We build floor-care machines under contract for a large cleaning-equipment manufacturer, which reopens our price every year. It wants a cordless upright scrubber dryer, walked behind by one person, for shops, kitchens and washrooms that are too cramped for its bigger machines.

1. Wet, scrub and dry a 460 mm lane in one forward pass.
2. Carry 4 L of clean and 6 L of dirty water. One person fills and empties it at a sink.
3. Run 1.6 hours on a charge at a mean draw of 400 W. The supply is 25.2 V nominal, to suit our chargers.
4. Weigh at most 27 kg with batteries and no water.
5. Pass through a 600 mm gap, and lie under a van shelf 500 mm above the load floor.
6. Steer round table legs and turn on the spot without being lifted. The grips are 850 to 1,100 mm above the floor in the walking position.
7. Stand parked by itself with full tanks, and stay up when pushed sideways at the grips with 50 N.
8. The brushes stop when the operator lets go.
9. Work indoors at 5 to 40 °C on wet floors with detergent. Splash protection is IPX4, and the machine is built to IEC 60335-2-72.
10. Cleaners change brushes, batteries and wiping rubbers without tools.
11. Volume is 12,000 a year. The target is 750 euros ex works with batteries and without charger, falling 2% a year. Show us where later savings can come from.
12. Our plants and regular suppliers do sheet-metal work, welding, machining and gear cutting, pressure and sand casting, forging, plastics moulding of all common kinds, rubber pressing, extrusion, wire and tube work, powder metallurgy, painting and plating, and circuit-board assembly.

The designer's answer:

## What the floor and the operator ask

- **Scrubbing.** About 22 kg (220 N) should rest on the brushes; the squeegee and the hand take the rest. That share is to be tested.
- **Tipping.** Dry mass is 23.9 kg, so with 10 L aboard it is 33.9 kg. Parked, with the grips 1.0 m up, it tips at 33.9 × 9.81 × 0.22 / 1.0 = 73 N.
- **Energy.** 400 W for 1.6 h is 640 Wh.

## Two discs, tanks on the handle

| Choice | Taken | Alternative, and why it loses |
|---|---|---|
| Brushes | two, 230 mm across, 230 mm apart, turning in opposite senses | One 460 mm disc makes the deck at least 460 mm deep, and its whole friction torque twists the handle. |
| Propulsion | brushes lean 1° inward and pull forward | A driven wheel needs another motor, gear and switch. The price decides against it. |
| Tanks | on the column, lifted off singly | 10 L over a 0.5 × 0.2 m patch of deck adds 100 mm of height, and has to be carried from floor level. |
| Steering | two crossed axes between deck and column | A single pitch hinge cannot turn the deck on the spot. |
| Brush drive | motor and one spur stage | A direct motor must give eight times the torque at 350 rpm. |

The front leads. The squeegee trails in an arc whose rear blade spans about 500 mm, 20 mm beyond the lane on each side. Two battery packs sit behind the motors, low over the squeegee.

## Torque at each axis

| Axis | Needs | Has |
|---|---|---|
| Brush | 110 N × 0.3 × 0.084 m = 2.8 N m | 3.3 N m rated, 8 peak, 350 rpm |
| Turbine | enough air to lift water through a 25 mm hose; to be tested | 220 W, 18,000 rpm at full voltage; pulsed to about 134 W at work |
| Pitch, 20° forward to 80° back | the hand, most toward the two ends; to be tested | 10 mm pin in plain bushes |
| Side lean, 45° each way | the hand, helped near the centre | 15 mm pin, sprung centring of 5 N m |

The motor gives 130 W / 296 rad/s = 0.44 N m. The 11:89 gears make that 3.55 N m before losses. At the 8 N m peak the tooth force is 8 / 0.0356 = 225 N. On an 8 mm face of module 0.8, with a form factor of 0.3, that is about 117 MPa, easy in bending for hardened 42CrMo4. The flanks see more: 190 × 2.5 × √(225 / (8 × 8.8) × 100 / 89) = 900 MPa. Their hardness has to be set, and their life worked out, for that.

Each output shaft runs in a 6001 bearing in the deck and a 6002 in the gear lid. The lid is doweled to the deck to keep the two in line.

## A column that leans at work and locks when parked

A roller, pressed by a spring into a V in the cam disc, centres the column: 150 N × tan 32° × 0.0545 m = 5.1 N m. Beyond about 10° the hand carries the column. That is too weak for parking, so a pawl enters a pocket in the cam disc at both ends of the pitch. A post on the bridge holds it out in between, so there is no lever to forget.

At the tipping load the lock sees 73 × 0.825 = 60 N m. At a radius of 39 mm that is 1,550 N on a flank of 7.5 × 3.5 mm, or 59 MPa. The A380 pocket yields near 160 MPa.

Folded, a 330 N magnet 0.21 m from the pitch axis holds 70 N m.

## One tube for structure, air and cable

The 48 × 2.5 mm aluminium extrusion carries the handle, leads air from the recovery tank to the turbine, and has a cable channel inside. A 200 N push at the grips, 685 mm above the socket, gives 137 N m. Over 3,865 mm³ that is 35 MPa in the plain section; the stress at the edges of the 22 and 25 mm port holes higher up has still to be worked out. One section replaces a tube, a duct and a conduit, which serves the price.

## Pieces, materials and processes

| Family | Material | Process, and what it asks of the shape |
|---|---|---|
| Deck, gear lid, bridge, joint web, cam disc | aluminium A380 | die-cast with draft; seats and holes machined after |
| Gears; brush shafts | 42CrMo4; stainless 420 | turned, then hobbed or keyed, hardened, ground |
| Brush hubs and hub plates | zinc | die-cast |
| Bowl, motor lid, dock | PP-GF30 | moulded; 2.5 mm general wall, rounded inside corners |
| Pack cases, power-board tub | PC-ABS V0 | moulded; flame-retardant round cells and fuses |
| Covers; head shells | PP; ABS | moulded |
| Squeegee body | PPS-GF40 | moulded; stiff, and does not swell |
| Tanks | HDPE | blow-moulded, nominal 2.6 mm wall; fittings welded on |
| Blades; seals | natural rubber; mostly EPDM | die-cut; pressed or die-cut |
| Park pawl | stainless steel | pressed flat and sintered |

At 12,000 a year the volume pays for casting dies and moulds. Blowing gives each tank in one closed piece, where moulded halves need a long watertight weld.

Bought in are the motors, turbine, solenoid valve, cells, bearings, bushes, hoses, magnet, switches, telemetry module and fasteners. Both brush drives use the same parts, and the fold-down support leg uses a squeegee wheel.

## Water, air and current across the joint

Clean water runs through a strainer, a ball valve that shuts when the tank is lifted, the solenoid valve, a 6 mm line and a steel pipe that ends between the brushes, toward the front. Dirty water rises through a stretch hose over the joint. A float ball shuts the air path when the recovery tank is full.

Each pack has a 25 A fuse and a relay. The drives draw about 19 A at the brush torque worked out above, with the turbine at full voltage. The harness and water line cross the joint in slack loops beside the hose. The trigger switch gates the brush signal in hardware, so letting go stops the brushes whatever the controller does. The turbine runs on for 10 s to clear the hose.

## Building it, and opening it again

1. Pin the bridge to the deck, then the joint web with pawl and balancer.
2. Fit motors and geared shafts from above and below. Close the lid, then add the lower bearings, seals and hubs.
3. Add bumper, guards and wheels, then the dock with its power board, then the motor covers.
4. Build the squeegee and hang it on two pins that screw into the bridge by hand.
5. Build the column from the bowl upward and screw it to the web.
6. Connect hose and water line, and the harness with the power-board tub open. Add tanks, brushes and packs.

For service, brushes twist off, packs unlatch, tanks lift away, and the float comes out with its hatch.

## Check against the brief

| Need | Verdict |
|---|---|
| 460 mm lane | 460 mm across the brushes as made; spread under load to be tested. The outer tufts splay 17 mm, since at 16 mm the brushes would be 2 mm short of the lane. About 1 mm stays open between the brushes, for the load to close. |
| 4 L and 6 L | not shown. By a rough sum the clean tank looks short: about 111 cm² inside on average × 33.9 cm = 3.8 L brim-full. Both volumes have to be worked out exactly, and that tank enlarged if they confirm it, before a test by filling. Both tanks lift off for the sink; whether one person manages them there is to be tested. |
| 1.6 h at 400 W | close by calculation, to be tested: 2 × 14 Ah × 25.2 V = 706 Wh, or 1.6 h using 91%, but the brushes stop at 21.5 V. At a steady 19 A the same charge lasts about 1.3 h. That is 479 W, so the controller pulses the turbine, over a freewheel diode on the column board, down to about 5.3 A. With 10.4 A for the brushes and 0.2 A for the valve the mean is then 15.9 A, or 400 W; whether the floor still dries is to be tested. |
| Charging | missed: the voltage fits, but no lead joins the charger to the pack contacts. Its plug for the charger, and a pack end that fits only one way round, have to be worked out. |
| 27 kg | met, 23.9 kg |
| 600 mm gap | met, 545 mm over the splash guards |
| 500 mm shelf | met, about 450 mm folded; tanks empty |
| Steering | 45° lean each way; turning on the spot to be tested |
| Grip height | met, 974 mm at 32° of lean |
| Parked, 50 N | to be tested; 73 N by calculation, if the bristles do not give |
| Stop on release | met by the hardware gate, unless a brush MOSFET fails shorted. A relay in the feed of both brush motors, its coil fed through the trigger switch, cuts them off even then; it costs one more core down the tube and through the harness. |
| IPX4, IEC 60335-2-72, 5 to 40 °C | to be tested |
| No tools | met for brushes, packs and blades. The blades have thumb nuts, with which round bolt heads could turn. So the bolts have hexagon heads, 8 mm over the flats, between upright ribs 8.2 mm apart moulded on the front strip, and turn by a few degrees at most. |
| 750 euros | not costed, and neither is the 2% fall each year; both sums are due before release. The undriven wheels, shared drive parts, blown tanks and three-in-one tube serve it. The PPS squeegee body is the first place to look for later savings. |

The model still lacks the charging lead.

Trade-offs I accept, save where a point is marked open:

- The guards keep the brushes about 42 mm from a wall, and about 1 mm lies between the brushes. That gap is open: if the load does not close it, the tufts must splay further.
- There is no emergency stop button; the main switch opens both pack relays. This is open too: if IEC 60335-2-72 does not allow that switch in its place, a button must be added.
- A pack bay that is empty at switch-on stays dead until the next switch-on.
- The locked column keeps about 1° of play each way.
- The dock gives an estimated 1.7 mm under the magnet's full pull.
- The joint hose works hard, from an estimated 180 mm folded to 290 mm parked. Its life is to be tested.

design.py (build123d, millimetres) builds the pieces and their assembly, and ends with product, the parts list, where each made piece names the folder of its shop programs. Its other words: bodies: what moves as one, the first standing still; joins: how the copies of a body hold; joints: a tree, each at 0 in the pose drawn; stops: copies that meet at the end of a range; couples: gears, screws, belts and cables; followers: pushed along until they touch; rolls: how it runs on the floor; springs: their two ends; cables: drawn only; order: each copy with the way it comes from, and how far; show: about six seconds of the product at work; along: threaded on before the wire is fixed; slings: cloth or cord fast to two bodies; bends: pressed aside as the other moves; carries: the load of its use; yearly: how many are made in a year; spec: the ratings, loads, sizes and flows of such a product; drives: what moves each axis; tolerances: datums, sizes and fits that matter, by piece. Part 1 of 6:

FILE: design.py
"""Cordless upright twin-disc scrubber dryer, 460 mm. The front is toward -y, the origin lies on the floor between the brushes."""

import math
from functools import cache

from build123d import *


DRAFT = 1.0
CAST_DRAFT = 1.5
SHUT_DRAFT = 3  # edges along which the halves of a mould shut on each other
WALL = 2.5  # mouldings
INSIDE_R, RIB_R = 1.2, 0.8  # in stiff mouldings: inside corners between walls, and the roots of thin ribs
CAST_WALL = 4.0
PITCH = {4: 0.7, 5: 0.8, 6: 1.0, 34: 3.0, 40: 3.0}
PILOT = {2.2: 1.7, 2.9: 2.3, 3.5: 2.8, 4.2: 3.4}  # for thread-forming screws

# Brush drives
BRUSH_X = 115
BRUSH_TILT = 1  # the inner edges press harder and pull the deck forward
TILT_Z = 20
BRUSH_R = 115
BRISTLE_Z = 2
DISC_R, DISC_Z, DISC_TOP = 99, 25, 33
TUFT_RINGS = [(51, 30), (58, 36), (65, 36), (72, 42), (79, 48), (86, 48), (93, 54)]  # root radius, tufts
DISC_T, TUFT_RIB_W, TUFT_RIB_TOP = 3.8, 4.6, 31.6  # a rib on the disc's back holds the ends of each ring's holes
TUFT_D, TUFT_DEPTH = 3.2, 4.8  # the holes in which the tufts are stapled, each drilled along its tuft
LOCK_R, HUB_R, LUG_R = 34, 25, 31
LUG_SWEEP, LEDGE_SWEEP, STOP_SWEEP, LOCK_PLAY, DETENT = 28, 88, 8, 0.3, 0.3  # the brush's bayonet
LEAF_R, LEAF_SLIT, LEAF_ROOT = 28, 1, 11  # the spring leaves of the detents: outer radius, slit, and angle of the root from the stop
HUB_Z, HUB_TOP = 25, 39
HUB_SCREW_R = 16
MODULE, PINION_TEETH, GEAR_TEETH, SHIFT, BACKLASH = 0.8, 11, 89, 0.4, 0.06
CENTRES = MODULE * (PINION_TEETH + GEAR_TEETH) / 2
MOTOR_ANGLE = 30
SHAFT_D, JOURNAL_D, SHAFT_Z = 12, 14.98, 27  # the journal is ground to 15 f6, so that the 6002 slides on
SEAL_Z, CIRCLIP_Z, LOWER_BEARING_Z, GEAR_Z, UPPER_BEARING_Z, SHAFT_TOP = 42.7, 49.8, 52, 62, 76, 84
CIRCLIP_TOP, COLLAR_Z, SEAT_WAIST_Z = 51, 61, 44.5  # a wave washer on the circlip loads both bearings toward the deck's shoulder
LOWER_SEAT_D, UPPER_SEAT_D, CIRCLIP_GROOVE_D, CIRCLIP_GROOVE_W = 32.02, 28.02, 33.7, 1.3  # H7 seats of the 6002 and the 6001, whose outer rings slide in; circlip DIN 472
KEY_W, KEY_L, KEY_DEPTH, KEYWAY_R, KEY_ZS = 4, 10, 2.5, 7.8, (33, 69)  # DIN 6885
GEAR_FACE, PINION_FACE, PINION_STUB_Z, PINION_TOP = 8, 10, 82, 94
MOTOR_D, MOTOR_Z, MOTOR_TOP, MOTOR_SPIGOT_D, MOTOR_SCREW_R = 92, 91, 152, 26, 30
CAP_RIBS, CAP_SCREW_R = 16, 41

# Deck
DECK_EDGE = [(0, -121, 900), (174, -103, 120), (257, 47, 7), (224, 50, 12), (166, 97, 40), (120, 108, 60)]
HUMP_FOOT = [(0, -96, 700), (200, -72, 88), (192, 84, 74)]
DECK_Z, DECK_TOP, HUMP_TOP, HUMP_SLOPE = 44, 62, 88.5, 38
BUMPER_Z, BUMPER_TOP, BUMPER_T = 41, 58, 2.8
LIP_HALF, LIP_Z = 62, 29
NOTCH_HALF, NOTCH_Y = 21, 70
CASE_LINE = (158, -43, 46, 40)  # half width, front, rear and corner of the gear case
CASE_Z, LID_Z, GASKET_GAP, GASKET_T, GASKET_W, GASKET_HOLE = 46.3, 42.5, 0.8, 1, 11, 4.5
LID_SCREWS = [(45, -43), (115, -43), (158, 1.5), (115, 46), (45, 46)]
LID_DOWELS, DOWEL_D = [(80, -43)], 4  # keep the two bearings of each shaft in line
DOWEL_HOLE, DOWEL_SLOT = DOWEL_D + 0.02, 5  # the lid takes the right dowel in a hole, and the left in a slot that points at it
BUMPER_SCREWS = [(30, -106.5), (171, 80)]
GUARD_SCREWS = [(135, -96), (232, 28)]
BUMPER_HOLES = (4.8, 5.5)  # ISO 273 coarse under the screws' heads, and wider under the guard rails, for the moulding's shrinkage
RAIL_Z, GUARD_Z, GUARD_FLARE, GUARD_FROM = 37.5, 14, 20, 127
GUARD_BOSS_D, GUARD_BOSS_Z = 8, 35.9
FEED_Y, OUTLET_Y, OUTLET_Z, CLIP_AT = 58, -74, 27, (10, -28)  # the water pipe, from behind the gear case to the front of the brushes
WATER_PIPE = dict(d=4.2, wall=0.5)
RATING_Y, RATING_SCREW_X, RATING_T = -70, 15.5, 0.8
WHEEL_Y, WHEEL_Z, WHEEL_D, WHEEL_W, WHEEL_HUB_D = -102, 127, 76, 24, 42
LUG_X, LUG_T = 120, 7

# Bridge, covers, dock and packs
HINGE_Y, HINGE_Z, BRIDGE_SWING = -12, 104, 2
PIVOT_Y, PIVOT_Z = 20, 155
PIN_D, BUSH_D = 10, 12
BRIDGE_Z, CHEEK_IN, CHEEK_OUT, NOSE_Y = 90.7, 14.2, 21.2, -30
STOP_WALL = 12.5  # from the pitch axis to the web's stop faces
COVER_X, COVER_Y, COVER_R, COVER_Z, COVER_TOP, COVER_EYE_R = 80, 20, 57, 103, 172, 37
COVER_SCREWS = [(48, 77), (119, 77)]
COVER_SEAT_Z, COVER_SEAM_Z, COVER_SEAM = 161, 119, 0.4
MOTOR_LEAD_AT, MOTOR_LEAD_D, MOTOR_LEAD_GAP = (66, 79), 2.2, 3.4
BELT_Z = 126  # the widest line of covers and packs
GUIDE_TOP = BELT_Z - 4  # the dock's walls along the packs
DOCK_TOP, DOCK_HALF, DOCK_Y, DOCK_BACK, DOCK_SLOT = 93.7, 140, 70, 250, (28, 156)
DOCK_SCREWS, STRINGER_SCREW = [(60, 138), (124, 138)], (31.2, 138)
STRINGER_X, STRINGER_T, STRINGER_TOP, STRINGER_BOSS_D = 27.7, 2.4, 116, 9  # two ribs between the packs carry the dock behind the bridge
WALL_TIE_YS, TOWER_TIE_Y, HANDLE_TIE_Y, TIE_TOP = (93, 180), 226, 247, 110  # their cross ribs
PACK_IN, PACK_Y, PACK_BACK, PACK_WALL, PACK_FOOT = 36, 89.5, 243, 2.2, 136
PACK_ROWS = [(85, 164, 170), (120, 168, 175), (152, 169, 179), (197, 161, 184), (247, 141, 187)]  # y, widest x, crown
CATCH_YS, CATCH_W = (142, 220), 20
PACK_SCREW, PACK_SCREW_Z = (146, 203), 122
CATCH_BITE, PACK_LATCH_Y, PACK_LATCH_Z, PACK_LATCH_BITE, PACK_LATCH_TOP = 1.6, 164, 110, 2, 148  # the latch on each pack's inboard side
CONTACT_X, CONTACT_YS, SHOULDER_H = 46, (204, 222), 6
PLINTH, PLINTH_TOP, CONTACT_SEAL_T, SOCKET_Z = (2.8, 5.6), 96.7, 1.5, 97.9  # half sizes of the plinth round each blade, its seal, and the socket that squeezes this
BASE_HALF, BASE_Y, BASE_BACK, BASE_Z, BASE_SEAM_X = 125, 178, 252, 61, 29
BASE_GASKET_W, BASE_GASKET_T, BASE_GASKET_GAP, BASE_DRAIN = 4, 2, 1.3, (112, 185)
BASE_SCREWS, HANDLE_SCREW = [(21, 243), (112, 240), (79, 189)], (60, 264)
HANDLE_FRONT, HANDLE_BACK, HANDLE_HALF_W, HANDLE_R, HANDLE_TOP = 244, 287, 124, 240, 116
FINGER_BACK, FINGER_HALF = 278, 52  # the opening is 26 deep
POWER_BOARD = (140, 51, 210, 67.5)  # width, depth, y of its middle, z of its underside
TELEMETRY_AT, TELEMETRY_LUG, HARNESS_PORT, LEAD_PORT = (-92, 215), 22, (17, 192), (61, 72.5)
BOARD_T = 1.6
HARNESS_D, GROMMET_HOLE = 8, 13  # the plugs pass the holes, and split grommets are laid round the leads
POWER_BOARD_SCREWS = [(65, 21), (50, -21)]
LEG_X, LEG_Y, LEG_Z, LEG_L, LEG_W, LEG_GAP, LEG_SWING = 48, 222, 51, 40, 28, 1, 97

# Squeegee: arcs about BOW_Y
BOW_Y, BOW_ANGLE = -190, 43.5
TAPER_ANGLE, CHANNEL_ANGLE = 27.5, 40.5  # from the first the front blade runs straight on, and meets the rear one at the tips
BODY_IN, BODY_OUT, BODY_Z, BODY_TOP = 344, 360, 20, 46
BLADE_T, BLADE_TOP, STRIP_T = 2, 42, 4.2
BOLT_ANGLES, BOLT_Z = (-39, -24, -9, 9, 24, 39), 28
SQUEEGEE_Y, SQUEEGEE_Z, SQUEEGEE_SWING, EAR_X = 128, 62, 4, 147
HEEL_X, HEEL_Y = 47.8, 159.5  # the bridge's heels stand on the squeegee, behind its outer wheels, and keep it level
CASTORS = [(216, 153), (0, 216), (-216, 153)]
CASTOR_D, CASTOR_W, CASTOR_TRAIL, FORK_FOOT = 36, 12, 30, 11
CASTOR_SWING, SWIVEL_D, SWIVEL_H, PEG_R, PEG_D = 30, 7, 8, 9, 3
ROLLER_AT, ROLLER_D = (245, 84), 25
ELBOW_Z, ELBOW_SCREW_X, ELBOW_BOSS_Z = 68, 33, 32
HOSE_D, HOSE_BORE = 30, 25

# Joint and column: y is measured from the tube's axis, z along it from the pitch axis
LEAN_BACK, FOLD, FORWARD, SIDE_LEAN = 32, 80, 20, 45
TUBE_AHEAD, LEAN_Z = 66, 100
WEB_Y, WEB_HEAD_Y, WEB_HEAD_R = 49, 66.5, 13
CAM_R, CAM_Y, CAM_BACK, CAM_TOP = 54, 37, 47.7, 106
CAM_NOTCH, CAM_FLANK = 5.5, 32  # how far the roller sinks into the V, and the slope of its flanks
CAM_SCREWS = [(28, 78), (28, 101)]
LEAN_PIN_D, LEAN_PIN_PRESS, CAM_HUB_D, CAM_HUB_Y = 15, 0.03, 19.5, 34
CAM_PLATE_W, CAM_PLATE_T, CAM_PLATE_END = 16, 4, 6.5  # tapped plates inside the bowl
BOX_HALF, BOX_Y, BOX_Z, BOX_TOP = 19.5, 20, -12, 35
BOX_SCREW = (11.4, 30)
FOLLOWER_D, FOLLOWER_Y = 12, 40
PARK_CAM_R, PARK_CAM_RISE, PARK_CAM_T = 6, 6, 7  # the bridge's post that works the park pawl: its round top, how far that lies over the pitch axis, and its foot
PAWL_Y, PAWL_Z, PAWL_T, PAWL_PLAY, PAWL_PIN_D, PAWL_PIN_L, PAWL_BOSS_X, PAWL_BOSS_W = 71, 19, 7, 0.2, 5, 28, 18, 9
PAWL_EYE_R, PAWL_TAIL_R, PAWL_TAIL_ARM, PAWL_TAIL_ANGLE, PAWL_SPRING_ARM, PAWL_SEAT = 6, 3, 14, 219, 13.8, 3  # from the pawl's pin
PAWL_BITE, PAWL_NOSE_Z, PAWL_NOSE_H, PAWL_POCKET_TOP, PAWL_WINDOW_TOP = 3.5, 57.5, 7.5, 68, 74
BOWL_ROWS = ((40, 62, -66, 72, 15), (63, 67, -75, 75, 15), (120, 77, -93, 84, 18), (186, 87, -111, 96, 21), (227, 92, -122, 101, 23), (280, 96, -134, 108, 25))
BOWL_POWERS = (1.9, 3.4)
BOWL_FLOOR, BOWL_SLANT = 94.5, 23
BOWL_RIM = [(-150, 228), (-85, 226, 150), (-38, 212, 22), (28, 249, 60), (125, 275)]
RECESS_X, RECESS_TOP, RECESS_Y, RECESS_LEAN, RECESS_SLOPE = 34.5, 229, 76.8, 4.6, 8.3  # the bowl's rear corners clear the packs when it is folded
WEDGE_HALF, WEDGE_Z, WEDGE_DRAFT, GRILLE_D, GRILLE_Z, GRILLE_STUD = 44, 69, 0.6, 72, 60, 0.8
FAN_D, FAN_Z, FAN_TOP, TURBINE_D, TURBINE_Z = 100, 124, 152, 56, 72
DUCT_R, DUCT_WALL, DUCT_FLOOR, DUCT_MOUTH = 36.3, 2, 100, (13, 98, 118)  # the cooling duct; half width, underside and top of its snout
VENTS = ((54, 66), 25, 3.6, 5.8, 6)  # from and to x, first y, width, pitch and number on each side
LID_SEAT_Z, LID_TOP, LID_R, LID_SCREW_R, LID_EAR_T = 150, 161, 55.5, 62, 4.5
LID_RIB, LID_RIB_TOP, LID_EAR_HALF, SOCKET_R, SOCKET_DRAFT, SOCKET_BORE = 3, 200, 9.5, 28.4, 0.6, 48.1  # the socket's ribs are bored to fit the tube
SEAT_Z, SEAT_TOP, SEAT_POSTS = 203, 206, [(31.5, 31.5), (31.5, -31.5)]
SPIGOT_Y, TUNNEL_TOP = 77, 184
VALVE_SCREWS, VALVE_Z = [(14, -38)], 167
BOARD_POSTS, COLUMN_BOARD_Z = [(43, 14), (43, -14)], 169
MAGNET_AT, MAGNET_TILT, MAGNET_D, MAGNET_H, MAGNET_POST_H = (99.33, 212.5), 6.7, 32, 8, 10  # y, z on the bowl's back
MAGNET_PLATE, MAGNET_PLATE_T, MAGNET_SEAT = (6.2, 20), 4, 2.35  # below and above the screw; the wall left at its seat
MAGNET_PLATE_FLAT, MAGNET_PLATE_BEND, MAGNET_PLATE_WING = 17, 5, 11  # from the middle to each bend, its angle, and what follows the wall beyond it
STRIKER_D, STRIKER_T = 32, 4
TUBE_D, TUBE_WALL, TUBE_Z, TUBE_TOP, SOCKET_TOP, SOCKET_SCREW_Z = 48, 2.5, 164, 940, 240, 185
CHANNEL_X, CHANNEL_D, CABLE_PORT_Z = 17.3, 8, 188  # cable channel of the tube
AIR_Z, PLUG_Z, PLUG_PIN_X, INLET_Z, PORT_D = 645, 664, -5, 692, 25
TANK_WALL = 2.6
TANK_ROWS = ((206, 74, -102, 20, -2, 1.9, 5), (210, 81, -109, 27, 0, 1.9, 5), (222, 86, -115, 31, 2, 1.9, 5), (262, 92, -124, 33, 4, 1.8, 5), (400, 99, -133, 33, 4, 1.6, 5), (520, 98, -133, 33, 4, 1.55, 5),
             (570, 96, -129, 38, 5, 1.55, 5), (620, 92, -123, 49, 8, 1.6, 5), (670, 85, -114, 42, 0, 1.65, 5), (705, 78, -110, 22, -22, 1.8, 5), (724, 69, -108, -2, -48, 1.9, 5), (735, 56, -103, -24, -64, 1.9, 5), (739, 40, -94, -42, -68, 1.9, 5))
TANK_CHANNEL_Y, COLLAR_Y, LID_Y, PORT_SEAL_Y, STUB_Y = -35, -32.5, -30.5, -30.4, -24.5
HATCH_HALF, HATCH_Z, HATCH_TOP, HATCH_R, HATCH_WALL = 24, 543, 663, 8, 2  # the way in for the float
FLOAT_Y, FLOAT_D, CAGE_D, CAGE_L, DUCT_HALF, DUCT_DRAFT, SPOUT_Y = -88, 35, 43, 84, 11.5, 0.5, -76
FULL_TICK, LEVEL_TICKS, TICK_W, TICK_DEPTH = 480, (365, 430, 495), 1.6, 0.4
SHIELD = [(20, 266, 18), (44, 330, 200), (69, 560, 900), (50, 724, 46)]
SEAM_W, SEAM_H, SEAM_RUNS = 2.8, 0.6, [(228, 261), (270, 712), (726, 737)]
SHIELD_DEPTH, SCOOP_Z, SCOOP_ANGLE = 5, 680, 27
NECK_Y, NECK_D, NECK_TOP, CAP_H, CAP_GAP = -68, 40, 752, 14, 1.3  # the gap holds a gasket of 1.5
SOLUTION_ROWS = ((244, 66, 43, 82, 57, 5, 2.4), (248, 75, 38, 88, 56, 5, 2.8), (262, 83, 35.7, 94, 55, 5, 3.2), (330, 87, 35.5, 128, 55, 5, 2.7), (430, 87, 35.5, 142, 55, 5, 2.3), (520, 81, 35.6, 148, 57, 5, 2.1),
                 (560, 72, 40, 150, 61, 5, 2.1), (580, 60, 46, 146, 66, 5, 2.1), (588, 46, 54, 132, 70, 5, 2.1))
PAD_AT, PAD_Y = (37, 480), 34.3  # spacers toward the recovery tank
BACK_PANEL, BACK_PANEL_H = [(36, 275, 6), (58, 340, 200), (62, 430, 600), (50, 530, 20)], 0.6
DRAIN_X, DRAIN_D, DRAIN_BORE, DRAIN_Z = 48, 22, 17.5, 230
BALL_D, BALL_Z, BARB_X = 7, 225.2, 52.5
FILLER_Z, FILLER_D, FILLER_FACE, FILLER_BORE, FILLER_Y, HANDLE_HALF, EYE_T = 564, 34, 161, 30, 178, 62, 3
CAP_Y = FILLER_Y - CAP_H + WALL
PIPE_Y, CUFF_Z, CUFF_TOP, CUFF_WAY = 46, 602, 646, 37.5  # the cuff slides down through the bracket, off the elbow
BRACKET_Z, BRACKET_H, BRACKET_SCREW, RIDGE_X, RIDGE_Y, RIDGE_H, RIDGE_FLANK = 593.5, 30, 18, 32, 70, 5, 15
LATCH_HALF, LATCH_Y, LATCH_Z, LATCH_TOP, LATCH_SCREW_ZS = 38, 78, 658, 760, (722, 746)
LATCH_PAD, LATCH_PAD_H, LATCH_SEAM_Z = [(33.5, 666, 5), (36, 737, 5)], 4, 754
HOOK_Z, HOOK_H, HOOK_T, HOOK_X, HOOK_Y, HOOK_BITE = 722, 22, 3, 30, -27, 3  # the tank latch's arms
PADDLE_X, PADDLE_YS, PADDLE_ZS = 47, (40, 58), (686, 752)
HEAD_ROWS = ((823, 26.5, -26.5, 26.5, 0), (826, 29.5, -30, 29, 0), (835, 32.5, -33, 31, 0), (865, 40, -40, 37, 0), (900, 48, -47, 44, 0), (940, 54, -52, 51, 0), (985, 58, -55, 55, 0))
HEAD_POWERS = (2.5, 2.5)
HEAD_RIM_Z, HEAD_SLANT = 956, 10
HEAD_SCREW_X, HEAD_LOW_SCREW_Z = 30, 865
BEZEL_SCREW, LUG_HALF = (42, -12.5), 2  # x, z from the rim
BAR_Z, BAR_D, BAR_WALL, BAR_HALF, GRIP_FROM, GRIP_BORE = 925, 22, 2, 154, 54, 21.4
TRIGGER_D, TRIGGER_Y, TRIGGER_Z, TRIGGER_ARM, TRIGGER_HALF, TRIGGER_SWING = 7, -34, 895, 28, 127, 11

# ---------------------------------------------------------------- sketches and features

def sin(angle):
    return math.sin(math.radians(angle))


def cos(angle):
    return math.cos(math.radians(angle))


def tan(angle):
    return math.tan(math.radians(angle))


def polar(radius, angle, centre=(0, 0)):
    return centre[0] + radius * cos(angle), centre[1] + radius * sin(angle)


def rect(x0, x1, y0, y1, r=0):
    return [(x0, y0, r), (x1, y0, r), (x1, y1, r), (x0, y1, r)]


def both(half):
    """Corners or places on the right, followed by their mirror images."""
    return [*half, *[(-p[0], *p[1:]) for p in reversed(half) if p[0]]]


def bar(a, b, width):
    """The outline of a rib from a to b."""
    side = (Vector(b) - Vector(a)).normalized().cross(Vector(0, 0, width / 2))
    return [(p.X, p.Y) for p in (Vector(a) + side, Vector(b) + side, Vector(b) - side, Vector(a) - side)]


def direction(start, end):
    return math.degrees(math.atan2(end[1] - start[1], end[0] - start[0]))


def lobe(before, centre, r, after):
    """The corner between two others, anticlockwise, whose rounding lies about centre."""
    a, b = [direction(centre, p) + s * math.degrees(math.asin(r / math.dist(centre, p[:2]))) for p, s in ((before, -1), (after, 1))]
    half = (a - b) % 360 / 2
    return (*polar(-r / sin(half), b + half, centre), r)


def border(corners, inset=0.0):
    """The lines and arcs through corners (x, y) or (x, y, radius), moved inward by inset."""
    points = [Vector(c[0], c[1]) for c in corners]
    hand = math.copysign(1, sum(a.cross(b).Z for a, b in zip(points, points[1:] + points[:1])))
    runs = []
    for k, (corner, p) in enumerate(zip(corners, points)):
        before, after = (p - points[k - 1]).normalized(), (points[(k + 1) % len(points)] - p).normalized()
        inward = Vector(0, 0, hand).cross(before + after) / (1 + before.dot(after))
        p, turn = p + inward * inset, math.atan2(before.cross(after).Z, before.dot(after))
        if len(corner) < 3 or not corner[2]:
            runs.append([p])
            continue
        r = max(corner[2] - inset * math.copysign(1, turn * hand), 0.3)
        leg, rise = r * math.tan(abs(turn) / 2), r / math.cos(turn / 2) - r
        runs.append([p - before * leg, p + (after - before).normalized() * rise, p + after * leg])
    edges = []
    for run, following in zip(runs, runs[1:] + runs[:1]):
        if len(run) == 3:
            edges.append(Edge.make_three_point_arc(*run))
        if (following[0] - run[-1]).length > 1e-6:
            edges.append(Edge.make_line(run[-1], following[0]))
    return edges


def outline(corners, inset=0.0):
    return Wire(border(corners, inset))


def level(on, depth):
    """The sketch plane square to "x" (y, z), "y" (x, z) or "z" (x, y), at that depth."""
    return {"x": Plane.YZ.offset(depth), "y": Plane.XZ.offset(-depth), "z": Plane.XY.offset(depth)}[on].location


def tiers(corners, levels, on="z"):
    """An outline lofted through (depth, inset) levels."""
    rings = [[e.moved(level(on, depth)) for e in border(corners, inset)] for depth, inset in levels]
    faces = [Face(Wire(rings[0])), Face(Wire(rings[-1]))]
    for lower, upper in zip(rings, rings[1:]):
        for a, b in zip(lower, upper):
            faces += [Face(Wire.make_polygon([a @ 0, a @ 1, b @ 1, b @ 0]))] if a.geom_type == GeomType.LINE else Shell.make_loft([Wire([a]), Wire([b])], ruled=True).faces()
    return Solid(Shell(faces)).fix()


def prism(corners, start, end, on="z", draft=DRAFT, inset=0.0):
    """An extrusion that narrows by its draft from start to end."""
    if not draft:
        return Solid.extrude(Face(level(on, start) * outline(corners, inset)), Vector(**{on.upper(): end - start}))
    return tiers(corners, [(start, inset), (end, inset + abs(end - start) * tan(draft))], on)


def turned(profile, at=(0, 0), on="z", sweep=360):
    """A profile of (radius, depth) corners, revolved about the axis through at."""
    flip = -1 if on == "y" else 1
    section = Face(Plane.XZ.location * outline([(p[0], flip * p[1], *p[2:]) for p in profile]))
    return Solid.revolve(section, sweep, Axis.Z).moved(level(on, 0) * Pos(*at))


def cone(d, start, end, at=(0, 0), on="z", draft=DRAFT):
    """A boss or core pin, d across at start."""
    return turned([(0, start), (d / 2, start), (d / 2 - abs(end - start) * tan(draft), end), (0, end)], at, on)


def rod(d, start, end, at=(0, 0), on="z"):
    return cone(d, start, end, at, on, 0)


def sleeve(outer, inner, start, end, at=(0, 0), on="z", draft=DRAFT):
    """A ring wall that thins from start to end."""
    lean = abs(end - start) * tan(draft)
    return turned([(inner / 2, start), (outer / 2, start), (outer / 2 - lean, end), (inner / 2 + lean, end)], at, on)


def block(x0, x1, y0, y1, z0, z1):
    return prism(rect(x0, x1, y0, y1), z0, z1, draft=0)


def around(count, solid, first=0):
    return [Rot(0, 0, first + 360 * k / count) * solid for k in range(count)]


def countersink(at, bottom, top):
    """A moulded hole for ISO 10642 M4."""
    return turned([(0, bottom), (2.2, bottom), (2.2, top - 2.3), (4.5, top), (0, top)], at)


def flipped(shape):
    return shape.mirror(Plane.YZ)


def pad(*solids):
    add(list(solids))


def cut(*solids):
    add(list(solids), mode=Mode.SUBTRACT)


def trim(solid):
    add(solid, mode=Mode.INTERSECT)


def edges_at(shape, depth, on="z"):
    """The edges that lie in one level."""
    return [e for e in shape.edges() if all(abs(getattr(e @ t, on.upper()) - depth) < 1e-3 for t in (0, 0.3, 0.6, 1))]


def eased(solid, depth, radius, on="z"):
    """The solid with the edges of one level rounded."""
    return solid.fillet(radius, edges_at(solid, depth, on))


def rounded_core(core, mouth, radius=INSIDE_R, on="z"):
    """The pockets of a core, with all their edges rounded but those in the level of its mouth."""
    return [pocket.fillet(radius, pocket.edges() - edges_at(pocket, mouth, on)) for pocket in core.solids()]


def notched(body, *tools, radius=INSIDE_R):
    """The body less the tools, rounded where they enter it."""
    rest = body.cut(*tools)
    return rest.fillet(radius, new_edges(body, *tools, combined=rest))


def rooted(*solids, radius=INSIDE_R):
    """Adds walls, ribs or bosses, and rounds their roots."""
    pad(*solids)
    fillet(edges(Select.NEW), radius)


def aimed(at, way):
    """A place whose z axis points along way."""
    return Plane(origin=at, z_dir=way).location


def spot(place, x=0, y=0, z=0):
    return [round(v, 4) for v in (place * Pos(x, y, z)).position]


def way(place, x=0, y=0, z=1):
    return [round(v, 6) for v in (place * Pos(x, y, z)).position - place.position]


def hole(at, along, d, depth, **more):
    """A drilled hole; more: tap, tap_depth, ream, countersink."""
    return dict(at=list(at), along=list(along), d=d, depth=depth, **more)


def tapped(at, along, size, depth):
    return hole(at, along, round(size - PITCH[size], 1), depth + 3 * PITCH[size], tap=size, tap_depth=depth)


def drill(holes):
    """Cuts drilled, reamed, tapped and countersunk holes, with the drill's point."""
    tools = []
    for h in holes:
        r, wide = h["d"] / 2, h.get("tap", h.get("ream", h["d"])) / 2
        reach = h.get("tap_depth", h["depth"] - 0.5)
        mouth = [(h["countersink"] / 2, -1), (h["countersink"] / 2, 0), (wide, h["countersink"] / 2 - wide)] if "countersink" in h else [(wide, -1)]
        step = [(wide, reach), (r, reach)] if wide > r else []
        tools.append(aimed(h["at"], h["along"]) * turned([(0, -1), *mouth, *step, (r, h["depth"]), (0, h["depth"] + 0.6 * r)]))
    cut(*tools)


def section(z, half, front, back, mid, powers, lean, walls=(0, 0, 0)):
    """A column section: half its width at y = mid, and how full it is in front and behind (2 an ellipse, 6 nearly square); less walls at the side, front and back."""
    edges = []
    for reach, power, wall in zip((front - mid, back - mid), powers, walls[1:]):
        drawn = min(lean * abs(reach), 0.5 * half)
        turns = [k * 90 / 120 for k in range(121)]
        fine = [Vector((half - drawn * rise) * max(cos(t), 0) ** (2 / power), mid + reach * rise, z) for t in turns for rise in [sin(t) ** (2 / power)]]
        run = [0]
        for a, b in zip(fine, fine[1:]):
            run.append(run[-1] + (b - a).length)
        points = [fine[0] - Vector(walls[0], 0)]
        for k in range(1, 7):
            s = run[-1] * k / 7
            i = next(i for i, v in enumerate(run) if v > s) - 1
            step = fine[i + 1] - fine[i]
            inward = Vector(0, 0, reach).cross(step).normalized()
            points.append(fine[i] + step * ((s - run[i]) / step.length) + inward * (walls[0] * inward.X ** 2 + wall * inward.Y ** 2))
        points += [Vector(0, mid + reach - math.copysign(wall, reach), z), *[Vector(-p.X, p.Y, z) for p in reversed(points)]]
        ends = [Vector(-drawn, sign * reach).normalized() * (run[-1] / 7) for sign in (1, -1)]
        edges.append(Edge.make_spline(points, ends, parameters=list(range(15)), scale=False))
    return Wire(edges)


def evened(rows, count):
    """Rows at even steps, on curves through the given ones that never overshoot them."""
    steps = [math.hypot(b[0] - a[0], max(abs(v - u) for u, v in zip(a[1:4], b[1:4]))) for a, b in zip(rows, rows[1:])]
    rates = [[(v - u) / h for u, v in zip(a, b)] for a, b, h in zip(rows, rows[1:], steps)]
    slopes = [rates[0], *([2 * p * q / (p + q) if p * q > 0 else 0 for p, q in zip(a, b)] for a, b in zip(rates, rates[1:])), rates[-1]]
    out = []
    for i in range(count):
        s, k = i * sum(steps) / (count - 1), 0
        while k < len(steps) - 1 and s > steps[k]:
            s, k = s - steps[k], k + 1
        t, h = s / steps[k], steps[k]
        out.append([(1 + 2 * t) * (1 - t) ** 2 * a + t * (1 - t) ** 2 * h * p + t * t * (3 - 2 * t) * b + t * t * (t - 1) * h * q for a, b, p, q in zip(rows[k], rows[k + 1], slopes[k], slopes[k + 1])])
    return out


@cache
def skin(rows, powers, wall=0.0, lean=1.5, count=24):
    """A smooth body along z through rows (z, half width, front, back, mid, and perhaps their own powers); with wall, the room inside it."""
    rows, sections = evened(rows, count), []
    for k, (z, half, front, back, mid, *own) in enumerate(rows):
        a, b = rows[max(k - 1, 0)], rows[min(k + 1, count - 1)]
        slope = [sign * (b[i] - a[i]) / (b[0] - a[0]) for i, sign in ((1, 1), (2, -1), (3, 1))]
        middle = sum(math.atan(s) for s in slope) / 3
        rise = wall * math.sin(middle)
        sections.append(section(z + rise, half, front, back, mid, own or powers, tan(lean), [wall * math.hypot(1, s) - rise * s for s in slope]))
    return Solid.make_loft(sections)


# ---------------------------------------------------------------- places

HOME = Location()
SIDES = (1, -1)
DRIVES = [Pos(s * BRUSH_X, 0, TILT_Z) * Rot(0, -s * BRUSH_TILT, 0) * Pos(0, 0, -TILT_Z) * Rot(0, 0, 90 + s * (90 - MOTOR_ANGLE)) for s in SIDES]
MOTORS = [at * Pos(CENTRES, 0, 0) for at in DRIVES]
AXLES = [aimed((s * (LUG_X + (WHEEL_Z - DECK_TOP) * tan(DRAFT)), WHEEL_Y, WHEEL_Z), (-s * cos(DRAFT), 0, sin(DRAFT))) for s in SIDES]
COLUMN, FOLDED = [Pos(0, PIVOT_Y, PIVOT_Z) * Rot(-angle, 0, 0) * Pos(0, -TUBE_AHEAD, 0) for angle in (LEAN_BACK, FOLD)]
MAGNET_FOOT = Pos(0, *MAGNET_AT) * Rot(-90 - MAGNET_TILT, 0, 0)
MAGNET = MAGNET_FOOT * Pos(0, 0, MAGNET_POST_H)
STRIKER = FOLDED * MAGNET * Pos(0, 0, MAGNET_H) * Rot(180, 0, 0)
HEAD_RIM = Pos(0, 0, HEAD_RIM_Z) * Rot(-HEAD_SLANT, 0, 0)
OVER = Rot(180, 0, 0)
UP, DOWN = (0, 0, 1), (0, 0, -1)


# ---------------------------------------------------------------- deck

def case_line():
    half, front, rear, r = CASE_LINE
    return rect(-half, half, front, rear, r)


def deck_form(inset):
    """The deck's plate, hump and wheel plinths, or with an inset the room under them."""
    floor = DECK_Z - (inset > 0)
    plate = eased(prism(both(DECK_EDGE), floor, DECK_TOP - inset, draft=CAST_DRAFT, inset=BUMPER_T + inset), DECK_TOP - inset, 3.5) if not inset else prism(both(DECK_EDGE), floor, DECK_TOP - inset, draft=3, inset=BUMPER_T + inset - 0.5)
    hump = tiers(both(HUMP_FOOT), [(DECK_TOP - inset - 1, inset * tan(45 - HUMP_SLOPE / 2) - tan(HUMP_SLOPE)), (HUMP_TOP - inset, inset * tan(45 - HUMP_SLOPE / 2) + (HUMP_TOP - DECK_TOP) * tan(HUMP_SLOPE))])
    plinths = [prism(rect(s * 90, s * (LUG_X + LUG_T - 1), -76, -42, 7), DECK_TOP - inset - 1, 93 - inset, draft=4, inset=inset) for s in SIDES]
    notch = prism(rect(-NOTCH_HALF - 2, NOTCH_HALF + 2, NOTCH_Y - 2, 130, 12), HUMP_TOP + 1, floor - 1, draft=2, inset=-inset)
    return plate.fuse(eased(hump, HUMP_TOP - inset, 12 - inset), *plinths) - notch


def wheel_lug():
    ramp = [(WHEEL_Y + 21.7, DECK_TOP + 0.7), (WHEEL_Y + 3, DECK_TOP + 0.1), (WHEEL_Y + 3, DECK_TOP - 1)]  # draft for the slide
    side = prism([*ramp, (WHEEL_Y + 58, DECK_TOP - 1), (WHEEL_Y + 58, 92), (WHEEL_Y + 5, WHEEL_Z + 26, 11), (WHEEL_Y - 17, WHEEL_Z + 12, 11)], LUG_X - 1, LUG_X + LUG_T + 1, "x", 0)
    return side & prism(rect(LUG_X, LUG_X + LUG_T, -140, 0), DECK_TOP, 170)


@cache
def deck_casting():
    nose = BRIDGE_Z - (HINGE_Y - NOSE_Y) * sin(BRIDGE_SWING)
    with BuildPart() as deck:
        pad(deck_form(0))
        pad(wheel_lug(), flipped(wheel_lug()))
        cut(deck_form(CAST_WALL))
        pad(prism(case_line(), HUMP_TOP - 2, CASE_Z, inset=-2.2) - prism(case_line(), CASE_Z, HUMP_TOP - 2, inset=1.5))
        pad(*[cone(9.5, HUMP_TOP - 2, CASE_Z, at) for at in both(LID_SCREWS + LID_DOWELS)], *[cone(9.5, DECK_TOP - 2, DECK_Z, at, draft=2) for at in both(BUMPER_SCREWS + GUARD_SCREWS)])
        for drive, motor in zip(DRIVES, MOTORS):
            pad(drive * cone(UPPER_SEAT_D + 8, 87, UPPER_BEARING_Z - 0.5, draft=4), motor * cone(75, 87, MOTOR_Z, draft=8))
            pad(*[motor * cone(12, 87, 84.5, polar(MOTOR_SCREW_R, a), draft=8) for a in (0, 120, 240)])
            cut(drive * turned([(0, 70), (UPPER_SEAT_D / 2 - 0.2, 70), (UPPER_SEAT_D / 2 - 1.2, SHAFT_TOP - 0.5), (11.5, SHAFT_TOP - 0.5), (11.2, SHAFT_TOP + 1.5), (0, SHAFT_TOP + 1.5)]))
            cut(motor * cone(MOTOR_SPIGOT_D - 0.6, 84, 92, draft=4))
        fork = prism(rect(-13.3, 13.3, HINGE_Y - 15, HINGE_Y + 15, 1), HUMP_TOP - 1, 116) - prism(rect(-7.4, 7.4, HINGE_Y - 10, 20, 1), 116, HUMP_TOP, draft=CAST_DRAFT)
        pad(fork & prism([(HINGE_Y - 14, 87), (HINGE_Y + 14, 87), (HINGE_Y + 12, HINGE_Z + 11, 10), (HINGE_Y - 12, HINGE_Z + 11, 10)], -14, 14, "x", 0))
        pad(*[prism(rect(s * CHEEK_IN, s * CHEEK_OUT, NOSE_Y - 3, NOSE_Y + 3, 1), HUMP_TOP - 1, nose, draft=5) for s in SIDES])  # the bridge's front stops
        pad(cone(11, HUMP_TOP - 3, HUMP_TOP + 2, (0, FEED_Y), draft=5))
    return deck.part


def motor_holes():
    return [hole(spot(m, *polar(MOTOR_SCREW_R, a), MOTOR_Z), way(m, z=-1), 5.5, 8) for m in MOTORS for a in (0, 120, 240)]


def deck_holes():
    return [*[tapped((*at, CASE_Z), UP, 4, 10) for at in both(LID_SCREWS)],
            *[tapped((*at, DECK_Z), UP, 4, 10) for at in both(BUMPER_SCREWS + GUARD_SCREWS)],
            *motor_holes(),
            *[hole(spot(at, z=-LUG_T + 2.2), way(at), 5.5, 7, countersink=11.2) for at in AXLES],
            hole((-14, HINGE_Y, HINGE_Z), (1, 0, 0), BUSH_D - 0.2, 30, ream=BUSH_D),
            *[hole((*at, CASE_Z), UP, DOWEL_D - 0.2, 10, ream=DOWEL_D - 0.02) for at in both(LID_DOWELS)],
            hole((0, FEED_Y, HUMP_TOP + 2), DOWN, 4.5, 8)]


@cache
def make_deck():
    with BuildPart() as deck:
        add(deck_casting())
        cut(*[at * turned([(0, 70), (UPPER_SEAT_D / 2 + 0.5, 70), (UPPER_SEAT_D / 2 + 0.5, UPPER_BEARING_Z - 0.5), (UPPER_SEAT_D / 2, UPPER_BEARING_Z), (UPPER_SEAT_D / 2, SHAFT_TOP), (0, SHAFT_TOP)]) for at in DRIVES])
        cut(*[at * rod(MOTOR_SPIGOT_D, 83, 93) for at in MOTORS])
        drill(deck_holes())
    return deck.part

@cache
def lid_casting():
    top = CASE_Z - GASKET_GAP
    with BuildPart() as lid:
        pad(prism(both(DECK_EDGE[:2] + [(241, 31, 30), (166, 97, 40), (120, 108, 60)]), LID_Z, top, draft=4, inset=18.5))
        cut(prism(rect(-NOTCH_HALF - 9, NOTCH_HALF + 9, NOTCH_Y - 8, 130, 14), top, LID_Z, draft=4), prism(rect(-3.5, 3.5, FEED_Y - 5.2, NOTCH_Y, 2), top, LID_Z, draft=4))
        pad(*[at * cone(LOWER_SEAT_D + 10, top - 1, GEAR_Z - 1, draft=3) for at in DRIVES], cone(10, top - 1, top + 9, CLIP_AT, draft=3))
        pad(*[prism(bar((-96, y), (96, y), 3.5), top - 1, top + 7, draft=3) for y in (-7, 7)])
        r = LOWER_SEAT_D / 2
        cut(*[at * turned([(0, 41), (r + 2.4, 41), (r - 1.1, SEAT_WAIST_Z), (r - 0.4, GEAR_Z - 1.9), (r + 1.5, GEAR_Z), (0, GEAR_Z)]) for at in DRIVES])  # cast lead-ins at both ends
    return lid.part


def lid_screw_holes():
    return [hole((*at, LID_Z), UP, 4.5, 5) for at in both(LID_SCREWS)]


def lid_holes():
    right, left = both(LID_DOWELS)
    return [*lid_screw_holes(), hole((*right, LID_Z), UP, DOWEL_D - 0.2, 5, ream=DOWEL_HOLE), hole((*left, LID_Z), UP, DOWEL_D - 0.2, 5), tapped((*CLIP_AT, LID_Z), UP, 4, 7.5),
            *[hole((s * RATING_SCREW_X, RATING_Y, LID_Z), UP, PILOT[2.9], 4) for s in SIDES]]


@cache
def make_gear_lid():
    with BuildPart() as lid:
        add(lid_casting())
        cut(*[at * rod(LOWER_SEAT_D, 40, GEAR_Z + 1) for at in DRIVES])
        cut(*[at * rod(CIRCLIP_GROOVE_D, CIRCLIP_TOP - CIRCLIP_GROOVE_W, CIRCLIP_TOP) for at in DRIVES])
        drill(lid_holes())
        with BuildSketch(Pos(*both(LID_DOWELS)[1], LID_Z) * Rot(0, BRUSH_TILT, 0)):
            SlotOverall(DOWEL_SLOT, DOWEL_HOLE)
        extrude(amount=CASE_Z - LID_Z, both=True, mode=Mode.SUBTRACT)
    return lid.part


RATING_EDGE = rect(-20, 20, -12, 12, 2)


@cache
def make_rating_plate():
    with BuildPart() as plate:
        pad(prism(RATING_EDGE, 0, RATING_T, draft=0))
        cut(*[rod(3.2, 0, RATING_T, (s * RATING_SCREW_X, 0)) for s in SIDES])
    return plate.part


@cache
def make_lid_gasket():
    with BuildPart() as gasket:
        pad(prism(case_line(), 0, GASKET_T, draft=0, inset=-GASKET_W / 2))
        cut(prism(case_line(), 0, GASKET_T, draft=0, inset=GASKET_W / 2), *[rod(GASKET_HOLE, 0, GASKET_T, at) for at in both(LID_SCREWS + LID_DOWELS)])
    return gasket.part


@cache
def make_bumper():
    edge = both(DECK_EDGE)
    with BuildPart() as bumper:
        pad(prism(edge, BUMPER_Z, BUMPER_TOP, draft=0.6))
        cut(prism(edge, BUMPER_TOP, DECK_Z, draft=0.6, inset=BUMPER_T - 0.2), prism(edge, BUMPER_Z, DECK_Z, draft=0, inset=17))
        lip = prism(edge, BUMPER_Z, LIP_Z, draft=DRAFT) - prism(edge, LIP_Z, BUMPER_Z, draft=DRAFT, inset=BUMPER_T - 0.4)
        pad(lip & prism([(-LIP_HALF - 22, BUMPER_Z + 1), (LIP_HALF + 22, BUMPER_Z + 1), (LIP_HALF - 8, LIP_Z + 0.5, 20), (8 - LIP_HALF, LIP_Z + 0.5, 20)], -130, -90, "y", 0))
        cut(prism(rect(-140, 140, 60, 130), BUMPER_TOP + 1, BUMPER_Z - 1))
        cut(*[rod(d, BUMPER_Z, DECK_Z, at) for d, places in zip(BUMPER_HOLES, (BUMPER_SCREWS, GUARD_SCREWS)) for at in both(places)])
    return bumper.part


def guard_reach():
    """The stretch of the deck's edge that a splash guard covers."""
    return [(GUARD_FROM, -150), (300, -150), (300, 36), (240, 42), (GUARD_FROM, 42)]


@cache
def make_right_guard_rail():
    with BuildPart() as rail:
        pad(prism(both(DECK_EDGE), BUMPER_Z, RAIL_Z, draft=3, inset=0.5))
        cut(prism(both(DECK_EDGE), RAIL_Z, BUMPER_Z, draft=3, inset=16.5))
        trim(prism(guard_reach(), BUMPER_Z, RAIL_Z))
        pad(*[cone(GUARD_BOSS_D, RAIL_Z, GUARD_BOSS_Z, at, draft=3) for at in GUARD_SCREWS])
        cut(*[cone(4.8, BUMPER_Z, GUARD_BOSS_Z, at, draft=2) for at in GUARD_SCREWS])
    return rail.part


def guard_form(inset):
    top = RAIL_Z - inset
    return tiers(both(DECK_EDGE), [(GUARD_Z - (inset > 0), 1.35 * inset - GUARD_FLARE - (inset > 0) * 0.9), (top, 1 + 0.45 * inset)])


@cache
def make_right_splash_guard():
    with BuildPart() as guard:
        pad(guard_form(0))
        cut(guard_form(2), prism(both(DECK_EDGE), GUARD_Z, RAIL_Z, draft=0, inset=16.5))
        trim(prism(guard_reach(), GUARD_Z, RAIL_Z, draft=0))
        sweep_in = [(-1, RAIL_Z - 2), (20, RAIL_Z - 2, 8), (50, GUARD_Z + 3.5, 70), (92, GUARD_Z - 0.5), (92, 0), (-1, 0)]
        cut(prism([(GUARD_FROM + x, *rest) for x, *rest in sweep_in], -150, -40, "y", 0))
        cut(*[rod(GUARD_BOSS_D + 0.2, GUARD_Z, RAIL_Z, at) for at in GUARD_SCREWS])
    return guard.part


def other_hand(piece):
    with BuildPart() as left:
        add(piece)
        mirror(about=Plane.YZ, mode=Mode.REPLACE)
    return left.part


@cache
def make_left_guard_rail():
    return other_hand(make_right_guard_rail())


@cache
def make_left_splash_guard():
    return other_hand(make_right_splash_guard())


def lathe(*profiles):
    """A piece that is one revolved profile, less any further ones."""
    with BuildPart() as piece:
        pad(turned(profiles[0]))
        for hollow in profiles[1:]:
            cut(turned(hollow))
    return piece.part


def bent(corners, radius, d, wall=0):
    """A rod or tube, bent to that radius at its corners."""
    with BuildPart() as piece:
        with BuildLine() as path:
            FilletPolyline(*corners, radius=radius)
        with BuildSketch(Plane(corners[0], z_dir=corners[1] - corners[0])):
            Circle(d / 2)
            if wall:
                Circle(d / 2 - wall, mode=Mode.SUBTRACT)
        sweep(path=path.wire())
    return piece.part


WATER_BEND, WATER_Z, WATER_TOP = 8.5, LID_Z - 3.2, HUMP_TOP + 16
WATER_PATH = [Vector(0, y, z) for y, z in ((FEED_Y, WATER_TOP), (FEED_Y, WATER_Z), (OUTLET_Y, WATER_Z), (OUTLET_Y, OUTLET_Z))]


@cache
def make_water_pipe():
    """The 6 x 4 line is pushed over its top; it wets the floor ahead of the brushes, which draw the water in."""
    return bent(WATER_PATH, WATER_BEND, **WATER_PIPE)


# ---------------------------------------------------------------- brush drives

def toothed(teeth, shift):
    """An involute gear's outline, with a tooth on +x."""
    pitch_r = MODULE * teeth / 2
    base, tip, root = pitch_r * cos(20), pitch_r + MODULE * (1 + shift), pitch_r + MODULE * (shift - 1.25)
    involute = lambda r: math.tan(a := math.acos(min(base / r, 1))) - a
    half = lambda r: math.degrees((MODULE * (math.pi / 2 + 2 * shift * tan(20)) - BACKLASH) / (2 * pitch_r) + involute(pitch_r) - involute(r))
    radii = [root + (tip - root) * k / 4 for k in range(5)]
    edges = []
    for k in range(teeth):
        a, b = 360 * k / teeth, 360 * (k + 1) / teeth
        edges += [Edge.make_spline([Vector(polar(r, a - half(r))) for r in radii]), Edge.make_three_point_arc(polar(tip, a - half(tip)), polar(tip, a), polar(tip, a + half(tip))),
                  Edge.make_spline([Vector(polar(r, a + half(r))) for r in reversed(radii)]), Edge.make_three_point_arc(polar(root, a + half(root)), polar(root, (a + b) / 2), polar(root, b - half(root)))]
    return Face(Wire(edges))


def tip_radius(teeth, shift):
    return MODULE * (teeth / 2 + 1 + shift)


def keyway(start, end):
    return block(0, KEYWAY_R, -KEY_W / 2, KEY_W / 2, start, end)


GEAR_PROFILE = [(0, GEAR_Z), (tip_radius(GEAR_TEETH, -SHIFT), GEAR_Z), (tip_radius(GEAR_TEETH, -SHIFT), GEAR_Z + GEAR_FACE), (12, GEAR_Z + GEAR_FACE), (12, UPPER_BEARING_Z - 1), (8.5, UPPER_BEARING_Z - 1), (8.5, UPPER_BEARING_Z), (0, UPPER_BEARING_Z)]
PINION_PROFILE = [(0, GEAR_Z - 1), (tip_radius(PINION_TEETH, SHIFT), GEAR_Z - 1), (tip_radius(PINION_TEETH, SHIFT), GEAR_Z - 1 + PINION_FACE), (3.5, GEAR_Z - 1 + PINION_FACE), (3.5, PINION_STUB_Z), (3.01, PINION_STUB_Z), (3.01, PINION_TOP - 0.8), (2.6, PINION_TOP), (0, PINION_TOP)]
SHAFT_PROFILE = [(0, SHAFT_Z), (SHAFT_D / 2 - 0.5, SHAFT_Z), (SHAFT_D / 2, SHAFT_Z + 0.5), (SHAFT_D / 2, HUB_TOP), (JOURNAL_D / 2 - 0.8, HUB_TOP), (JOURNAL_D / 2, HUB_TOP + 2), (JOURNAL_D / 2, COLLAR_Z), (9.5, COLLAR_Z), (9.5, GEAR_Z), (SHAFT_D / 2, GEAR_Z),
                 (SHAFT_D / 2, SHAFT_TOP - 0.5), (SHAFT_D / 2 - 0.5, SHAFT_TOP), (0, SHAFT_TOP)]
SHAFT_HOLES = [tapped((0, 0, SHAFT_Z), UP, 4, 12)]


@cache
def make_brush_gear():
    with BuildPart() as gear:
        pad(turned([(0, GEAR_Z), (12, GEAR_Z), *GEAR_PROFILE[4:]]))
        extrude(Pos(0, 0, GEAR_Z) * toothed(GEAR_TEETH, -SHIFT), GEAR_FACE, UP)
        cut(rod(SHAFT_D, GEAR_Z, UPPER_BEARING_Z), keyway(GEAR_Z, UPPER_BEARING_Z))
    return gear.part


@cache
def make_pinion():
    with BuildPart() as pinion:
        pad(turned([(0, GEAR_Z), (3.5, GEAR_Z), *PINION_PROFILE[4:]]))
        extrude(Pos(0, 0, GEAR_Z - 1) * toothed(PINION_TEETH, SHIFT), PINION_FACE, UP)
    return pinion.part


def key_shape(z, start, end):
    return prism(rect(-KEY_W / 2, KEY_W / 2, z - KEY_L / 2, z + KEY_L / 2, KEY_W / 2), start, end, "x", 0)


@cache
def make_brush_shaft():
    with BuildPart() as shaft:
        pad(turned(SHAFT_PROFILE))
        cut(*[key_shape(z, SHAFT_D / 2 - KEY_DEPTH, SHAFT_D) for z in KEY_ZS])
        drill(SHAFT_HOLES)
    return shaft.part


@cache
def make_key():
    with BuildPart() as key:
        with BuildSketch():
            SlotOverall(KEY_L, KEY_W)
        extrude(amount=KEY_W)
        chamfer(key.faces().sort_by(Axis.Z)[0].edges() + key.faces().sort_by(Axis.Z)[-1].edges(), 0.2)
    return key.part


@cache
def make_brush_motor():
    with BuildPart() as case:
        pad(turned([(6.1, MOTOR_Z - 3), (MOTOR_SPIGOT_D / 2 - 0.02, MOTOR_Z - 3), (MOTOR_SPIGOT_D / 2 - 0.02, MOTOR_Z), (MOTOR_D / 2, MOTOR_Z, 1.5), (MOTOR_D / 2, MOTOR_Z + 9), (MOTOR_D / 2 - 1, MOTOR_Z + 9), (MOTOR_D / 2 - 1, MOTOR_TOP - 9), (MOTOR_D / 2, MOTOR_TOP - 9), (MOTOR_D / 2, MOTOR_TOP),
                    (0, MOTOR_TOP), (0, MOTOR_TOP - 3), (6.1, MOTOR_TOP - 3), (6.1, MOTOR_TOP - 10), (27, MOTOR_TOP - 10), (27, MOTOR_Z + 14), (6.1, MOTOR_Z + 14)]))
        cut(*[rod(5, MOTOR_Z, MOTOR_Z + 12, polar(MOTOR_SCREW_R, a)) for a in (0, 120, 240)], *[rod(4, MOTOR_TOP - 10, MOTOR_TOP, (0, s * CAP_SCREW_R)) for s in SIDES])
    return case.part


@cache
def make_brush_motor_rotor():
    return lathe([(3, PINION_STUB_Z), (6.05, PINION_STUB_Z), (6.05, MOTOR_Z + 14.1), (8, MOTOR_Z + 14.1), (8, MOTOR_Z + 16), (26.5, MOTOR_Z + 16), (26.5, MOTOR_TOP - 18), (10, MOTOR_TOP - 18), (10, MOTOR_TOP - 10.1), (6.05, MOTOR_TOP - 10.1),
                  (6.05, MOTOR_TOP - 3.5), (0, MOTOR_TOP - 3.5), (0, PINION_TOP + 2), (3, PINION_TOP + 2)])


@cache
def make_motor_cap():
    with BuildPart() as cap:
        pad(turned([(12.5, 0), (MOTOR_D / 2, 0), (MOTOR_D / 2 - 0.2, 2.5), (16, 2.5, 1), (15.4, 10, 1.5), (11, 10), (10.8, 9.4), (9.4, 9.4), (9.2, 10), (0, 10), (0, 7.5), (12, 7.5, 1)]))
        rib = prism(bar((14, 0), (45, 0), 2.6), 2, 9, draft=4) & prism([(13, 1), (45, 1), (44, 4), (13, 8.8)], -2, 2, "y", 0)
        pad(*around(CAP_RIBS, rib, 180 / CAP_RIBS))
        cut(*[cone(4.8, 0, 3, (0, s * CAP_SCREW_R), draft=3) for s in SIDES])
    return cap.part


@cache
def hub_casting():
    with BuildPart() as hub:
        pad(turned([(5.3, HUB_Z + 1.5), (10.5, HUB_Z + 1.5), (11, HUB_TOP - 3), (HUB_R - 3.2, HUB_TOP - 3), (HUB_R - 2.6, HUB_Z), (HUB_R - 0.4, HUB_Z), (HUB_R, HUB_TOP - 3), (LOCK_R + 1.8, HUB_TOP - 3), (LOCK_R + 2, HUB_TOP), (5.7, HUB_TOP)]))
        pad(*around(3, cone(9, HUB_TOP - 2, HUB_Z, (HUB_SCREW_R + 1, 0), draft=3), 60), *around(3, prism(bar((10, 0), (HUB_R - 2, 0), 4), HUB_TOP - 2, HUB_Z + 1.5, draft=3), 60))
        cut(*around(3, cone(3.1, HUB_Z, HUB_Z + 11, (HUB_SCREW_R + 1, 0), draft=2), 60))
    return hub.part


HUB_HOLES = [hole((0, 0, HUB_TOP), DOWN, SHAFT_D - 0.2, 15, ream=SHAFT_D), *[tapped((*polar(HUB_SCREW_R + 1, a), HUB_Z), UP, 4, 9) for a in (60, 180, 300)]]


@cache
def make_drive_hub():
    with BuildPart() as hub:
        add(hub_casting())
        drill(HUB_HOLES)
        cut(keyway(HUB_Z, HUB_TOP))
    return hub.part


def sector(inner, outer, start, end, middle, width):
    return Rot(0, 0, middle - width / 2) * turned(rect(inner, outer, start, end), sweep=width)


@cache
def make_hub_plate():
    """Three lugs on which the brush twists tight."""
    with BuildPart() as plate:
        pad(cone(2 * HUB_R, HUB_Z, HUB_Z - 3, draft=3))
        pad(*[Rot(0, 0, a - LUG_SWEEP / 2) * turned([(HUB_R - 1, HUB_Z), (LUG_R, HUB_Z), (LUG_R - 0.2, HUB_Z - 3), (HUB_R - 1, HUB_Z - 3)], sweep=LUG_SWEEP) for a in (0, 120, 240)])
        cut(cone(12, HUB_Z - 3, HUB_Z, draft=3), *around(3, cone(4.8, HUB_Z - 3, HUB_Z, (HUB_SCREW_R + 1, 0), draft=3), 60))
        cut(*around(3, sector(19.6, 20.6, HUB_Z - 3, HUB_Z - 2.6, 0, 74)), *[groove for s in SIDES for groove in around(3, block(12, 23.5, -0.5, 0.5, HUB_Z - 3, HUB_Z - 2.6), 60 + 23 * s)])
    return plate.part


@cache
def make_hub_cap():
    """It covers the hub's screw."""
    with BuildPart() as cap:
        pad(prism([(*polar(19, a), 4) for a in (0, 120, 240)], HUB_Z - 3, HUB_Z - 4.5, draft=3), sleeve(12.08, 9, HUB_Z - 3, HUB_Z - 0.5, draft=3))
    return cap.part


LOCK_SEAT = (LUG_SWEEP + STOP_SWEEP) / 2
LOCK_TWIST, LEDGE_TOP, BARB_ANGLES, BARB_SWEEP = 60 - LOCK_SEAT, HUB_Z + 2.5, (60, 180, 300), 10


def barb_ways():
    """The notches through which the mould reaches the barbs."""
    ring = Rot(0, 0, -BARB_SWEEP) * turned([(LOCK_R - 0.05, HUB_Z), (LOCK_R + 3, HUB_Z), (LOCK_R + 4, HUB_TOP), (LOCK_R - 0.2, HUB_TOP)], sweep=2 * BARB_SWEEP)
    notch = ring & prism([polar(r, s * (BARB_SWEEP + 1) / 2) for r, s in ((20, -1), (45, -1), (45, 1), (20, 1))], HUB_Z, HUB_TOP, draft=-SHUT_DRAFT)
    return [Rot(0, 0, a) * notch for a in BARB_ANGLES]


@cache
def make_brush_lock():
    """The ring in the brush: three ledges, each with a stop in its middle and a ramp and a detent toward each end, so that it fits either drive. Each detent stands on a leaf that gives at 4 N,
    and a twist of 0.3 N m frees the brush. The ring's flange bears on the disc, three keys turn it, and three barbs carry it."""
    with BuildPart() as lock:
        pad(turned([(LUG_R + 0.5, HUB_Z - 4), (LOCK_R - 0.1, HUB_Z - 4), (LOCK_R, HUB_Z), (LOCK_R, HUB_Z + 3), (LOCK_R + 0.09, DISC_TOP), (LOCK_R + 2.6, DISC_TOP), (LOCK_R + 2.5, HUB_TOP - 3),
                    (LUG_R + 0.5, HUB_TOP - 3), (LUG_R + 0.3, HUB_Z + 2.5), (LUG_R + 0.3, HUB_Z)]))
        under = HUB_Z + LOCK_PLAY
        pad(*around(3, sector(HUB_R + 0.3, LUG_R + 1, under, LEDGE_TOP, 0, LEDGE_SWEEP)), *around(3, sector(HUB_R + 0.3, LUG_R + 1, HUB_Z - 3, HUB_Z + 1, 0, STOP_SWEEP)))
        for s in SIDES:
            pad(*around(3, prism([(-1.6 * s, under + 0.1), (0, HUB_Z - DETENT), (2 * s, under + 0.1)], HUB_R + 0.6, LEAF_R - 0.3, "x", 0), s * (LOCK_SEAT + LUG_SWEEP / 2 + 3)))
            cut(*around(3, sector(LEAF_R, LEAF_R + LEAF_SLIT, HUB_Z, LEDGE_TOP + 1, s * (LEAF_ROOT + LEDGE_SWEEP / 4), LEDGE_SWEEP / 2)))
            cut(*around(3, prism([(-2 * s, under - 0.1), (s, under - 0.1), (s, under + 1.1)], HUB_R - 1, LUG_R + 0.2, "x", 0), s * LEDGE_SWEEP / 2))
        pad(*around(3, block(LOCK_R - 1, LOCK_R + 2.3, -2, 2, DISC_TOP - 2.8, DISC_TOP + 1)))
        pad(*[Rot(0, 0, a - BARB_SWEEP / 2) * turned([(LOCK_R - 1, HUB_Z), (LOCK_R + 0.5, HUB_Z), (LOCK_R + 0.45, HUB_Z - 0.8), (LOCK_R - 0.3, HUB_Z - 2.9), (LOCK_R - 1, HUB_Z - 2.9)], sweep=BARB_SWEEP) for a in BARB_ANGLES])
        cut(*barb_ways())
    return lock.part


def tuft_places():
    """The root radius and angle of each tuft; the last is the wear marker."""
    return [(r, 360 * k / count) for r, count in TUFT_RINGS for k in range(1, count + 1)]


def tuft_axis(root_r):
    """A place at a tuft's root whose z axis runs along it to the floor, and its length. The splay grows from ring to ring, from upright to 36 degrees at the rim."""
    inner, outer = TUFT_RINGS[0][0], TUFT_RINGS[-1][0]
    splay = (BRUSH_R - 5 - outer) * (root_r - inner) / (outer - inner)
    run = Vector(splay, 0, BRISTLE_Z - DISC_Z)
    return aimed((root_r, 0, DISC_Z), run), run.length


def tuft_holes():
    return [hole(spot(at, z=1), way(at, z=-1), TUFT_D, TUFT_DEPTH + 1) for r, a in tuft_places() for at in [Rot(0, 0, a) * tuft_axis(r)[0]]]
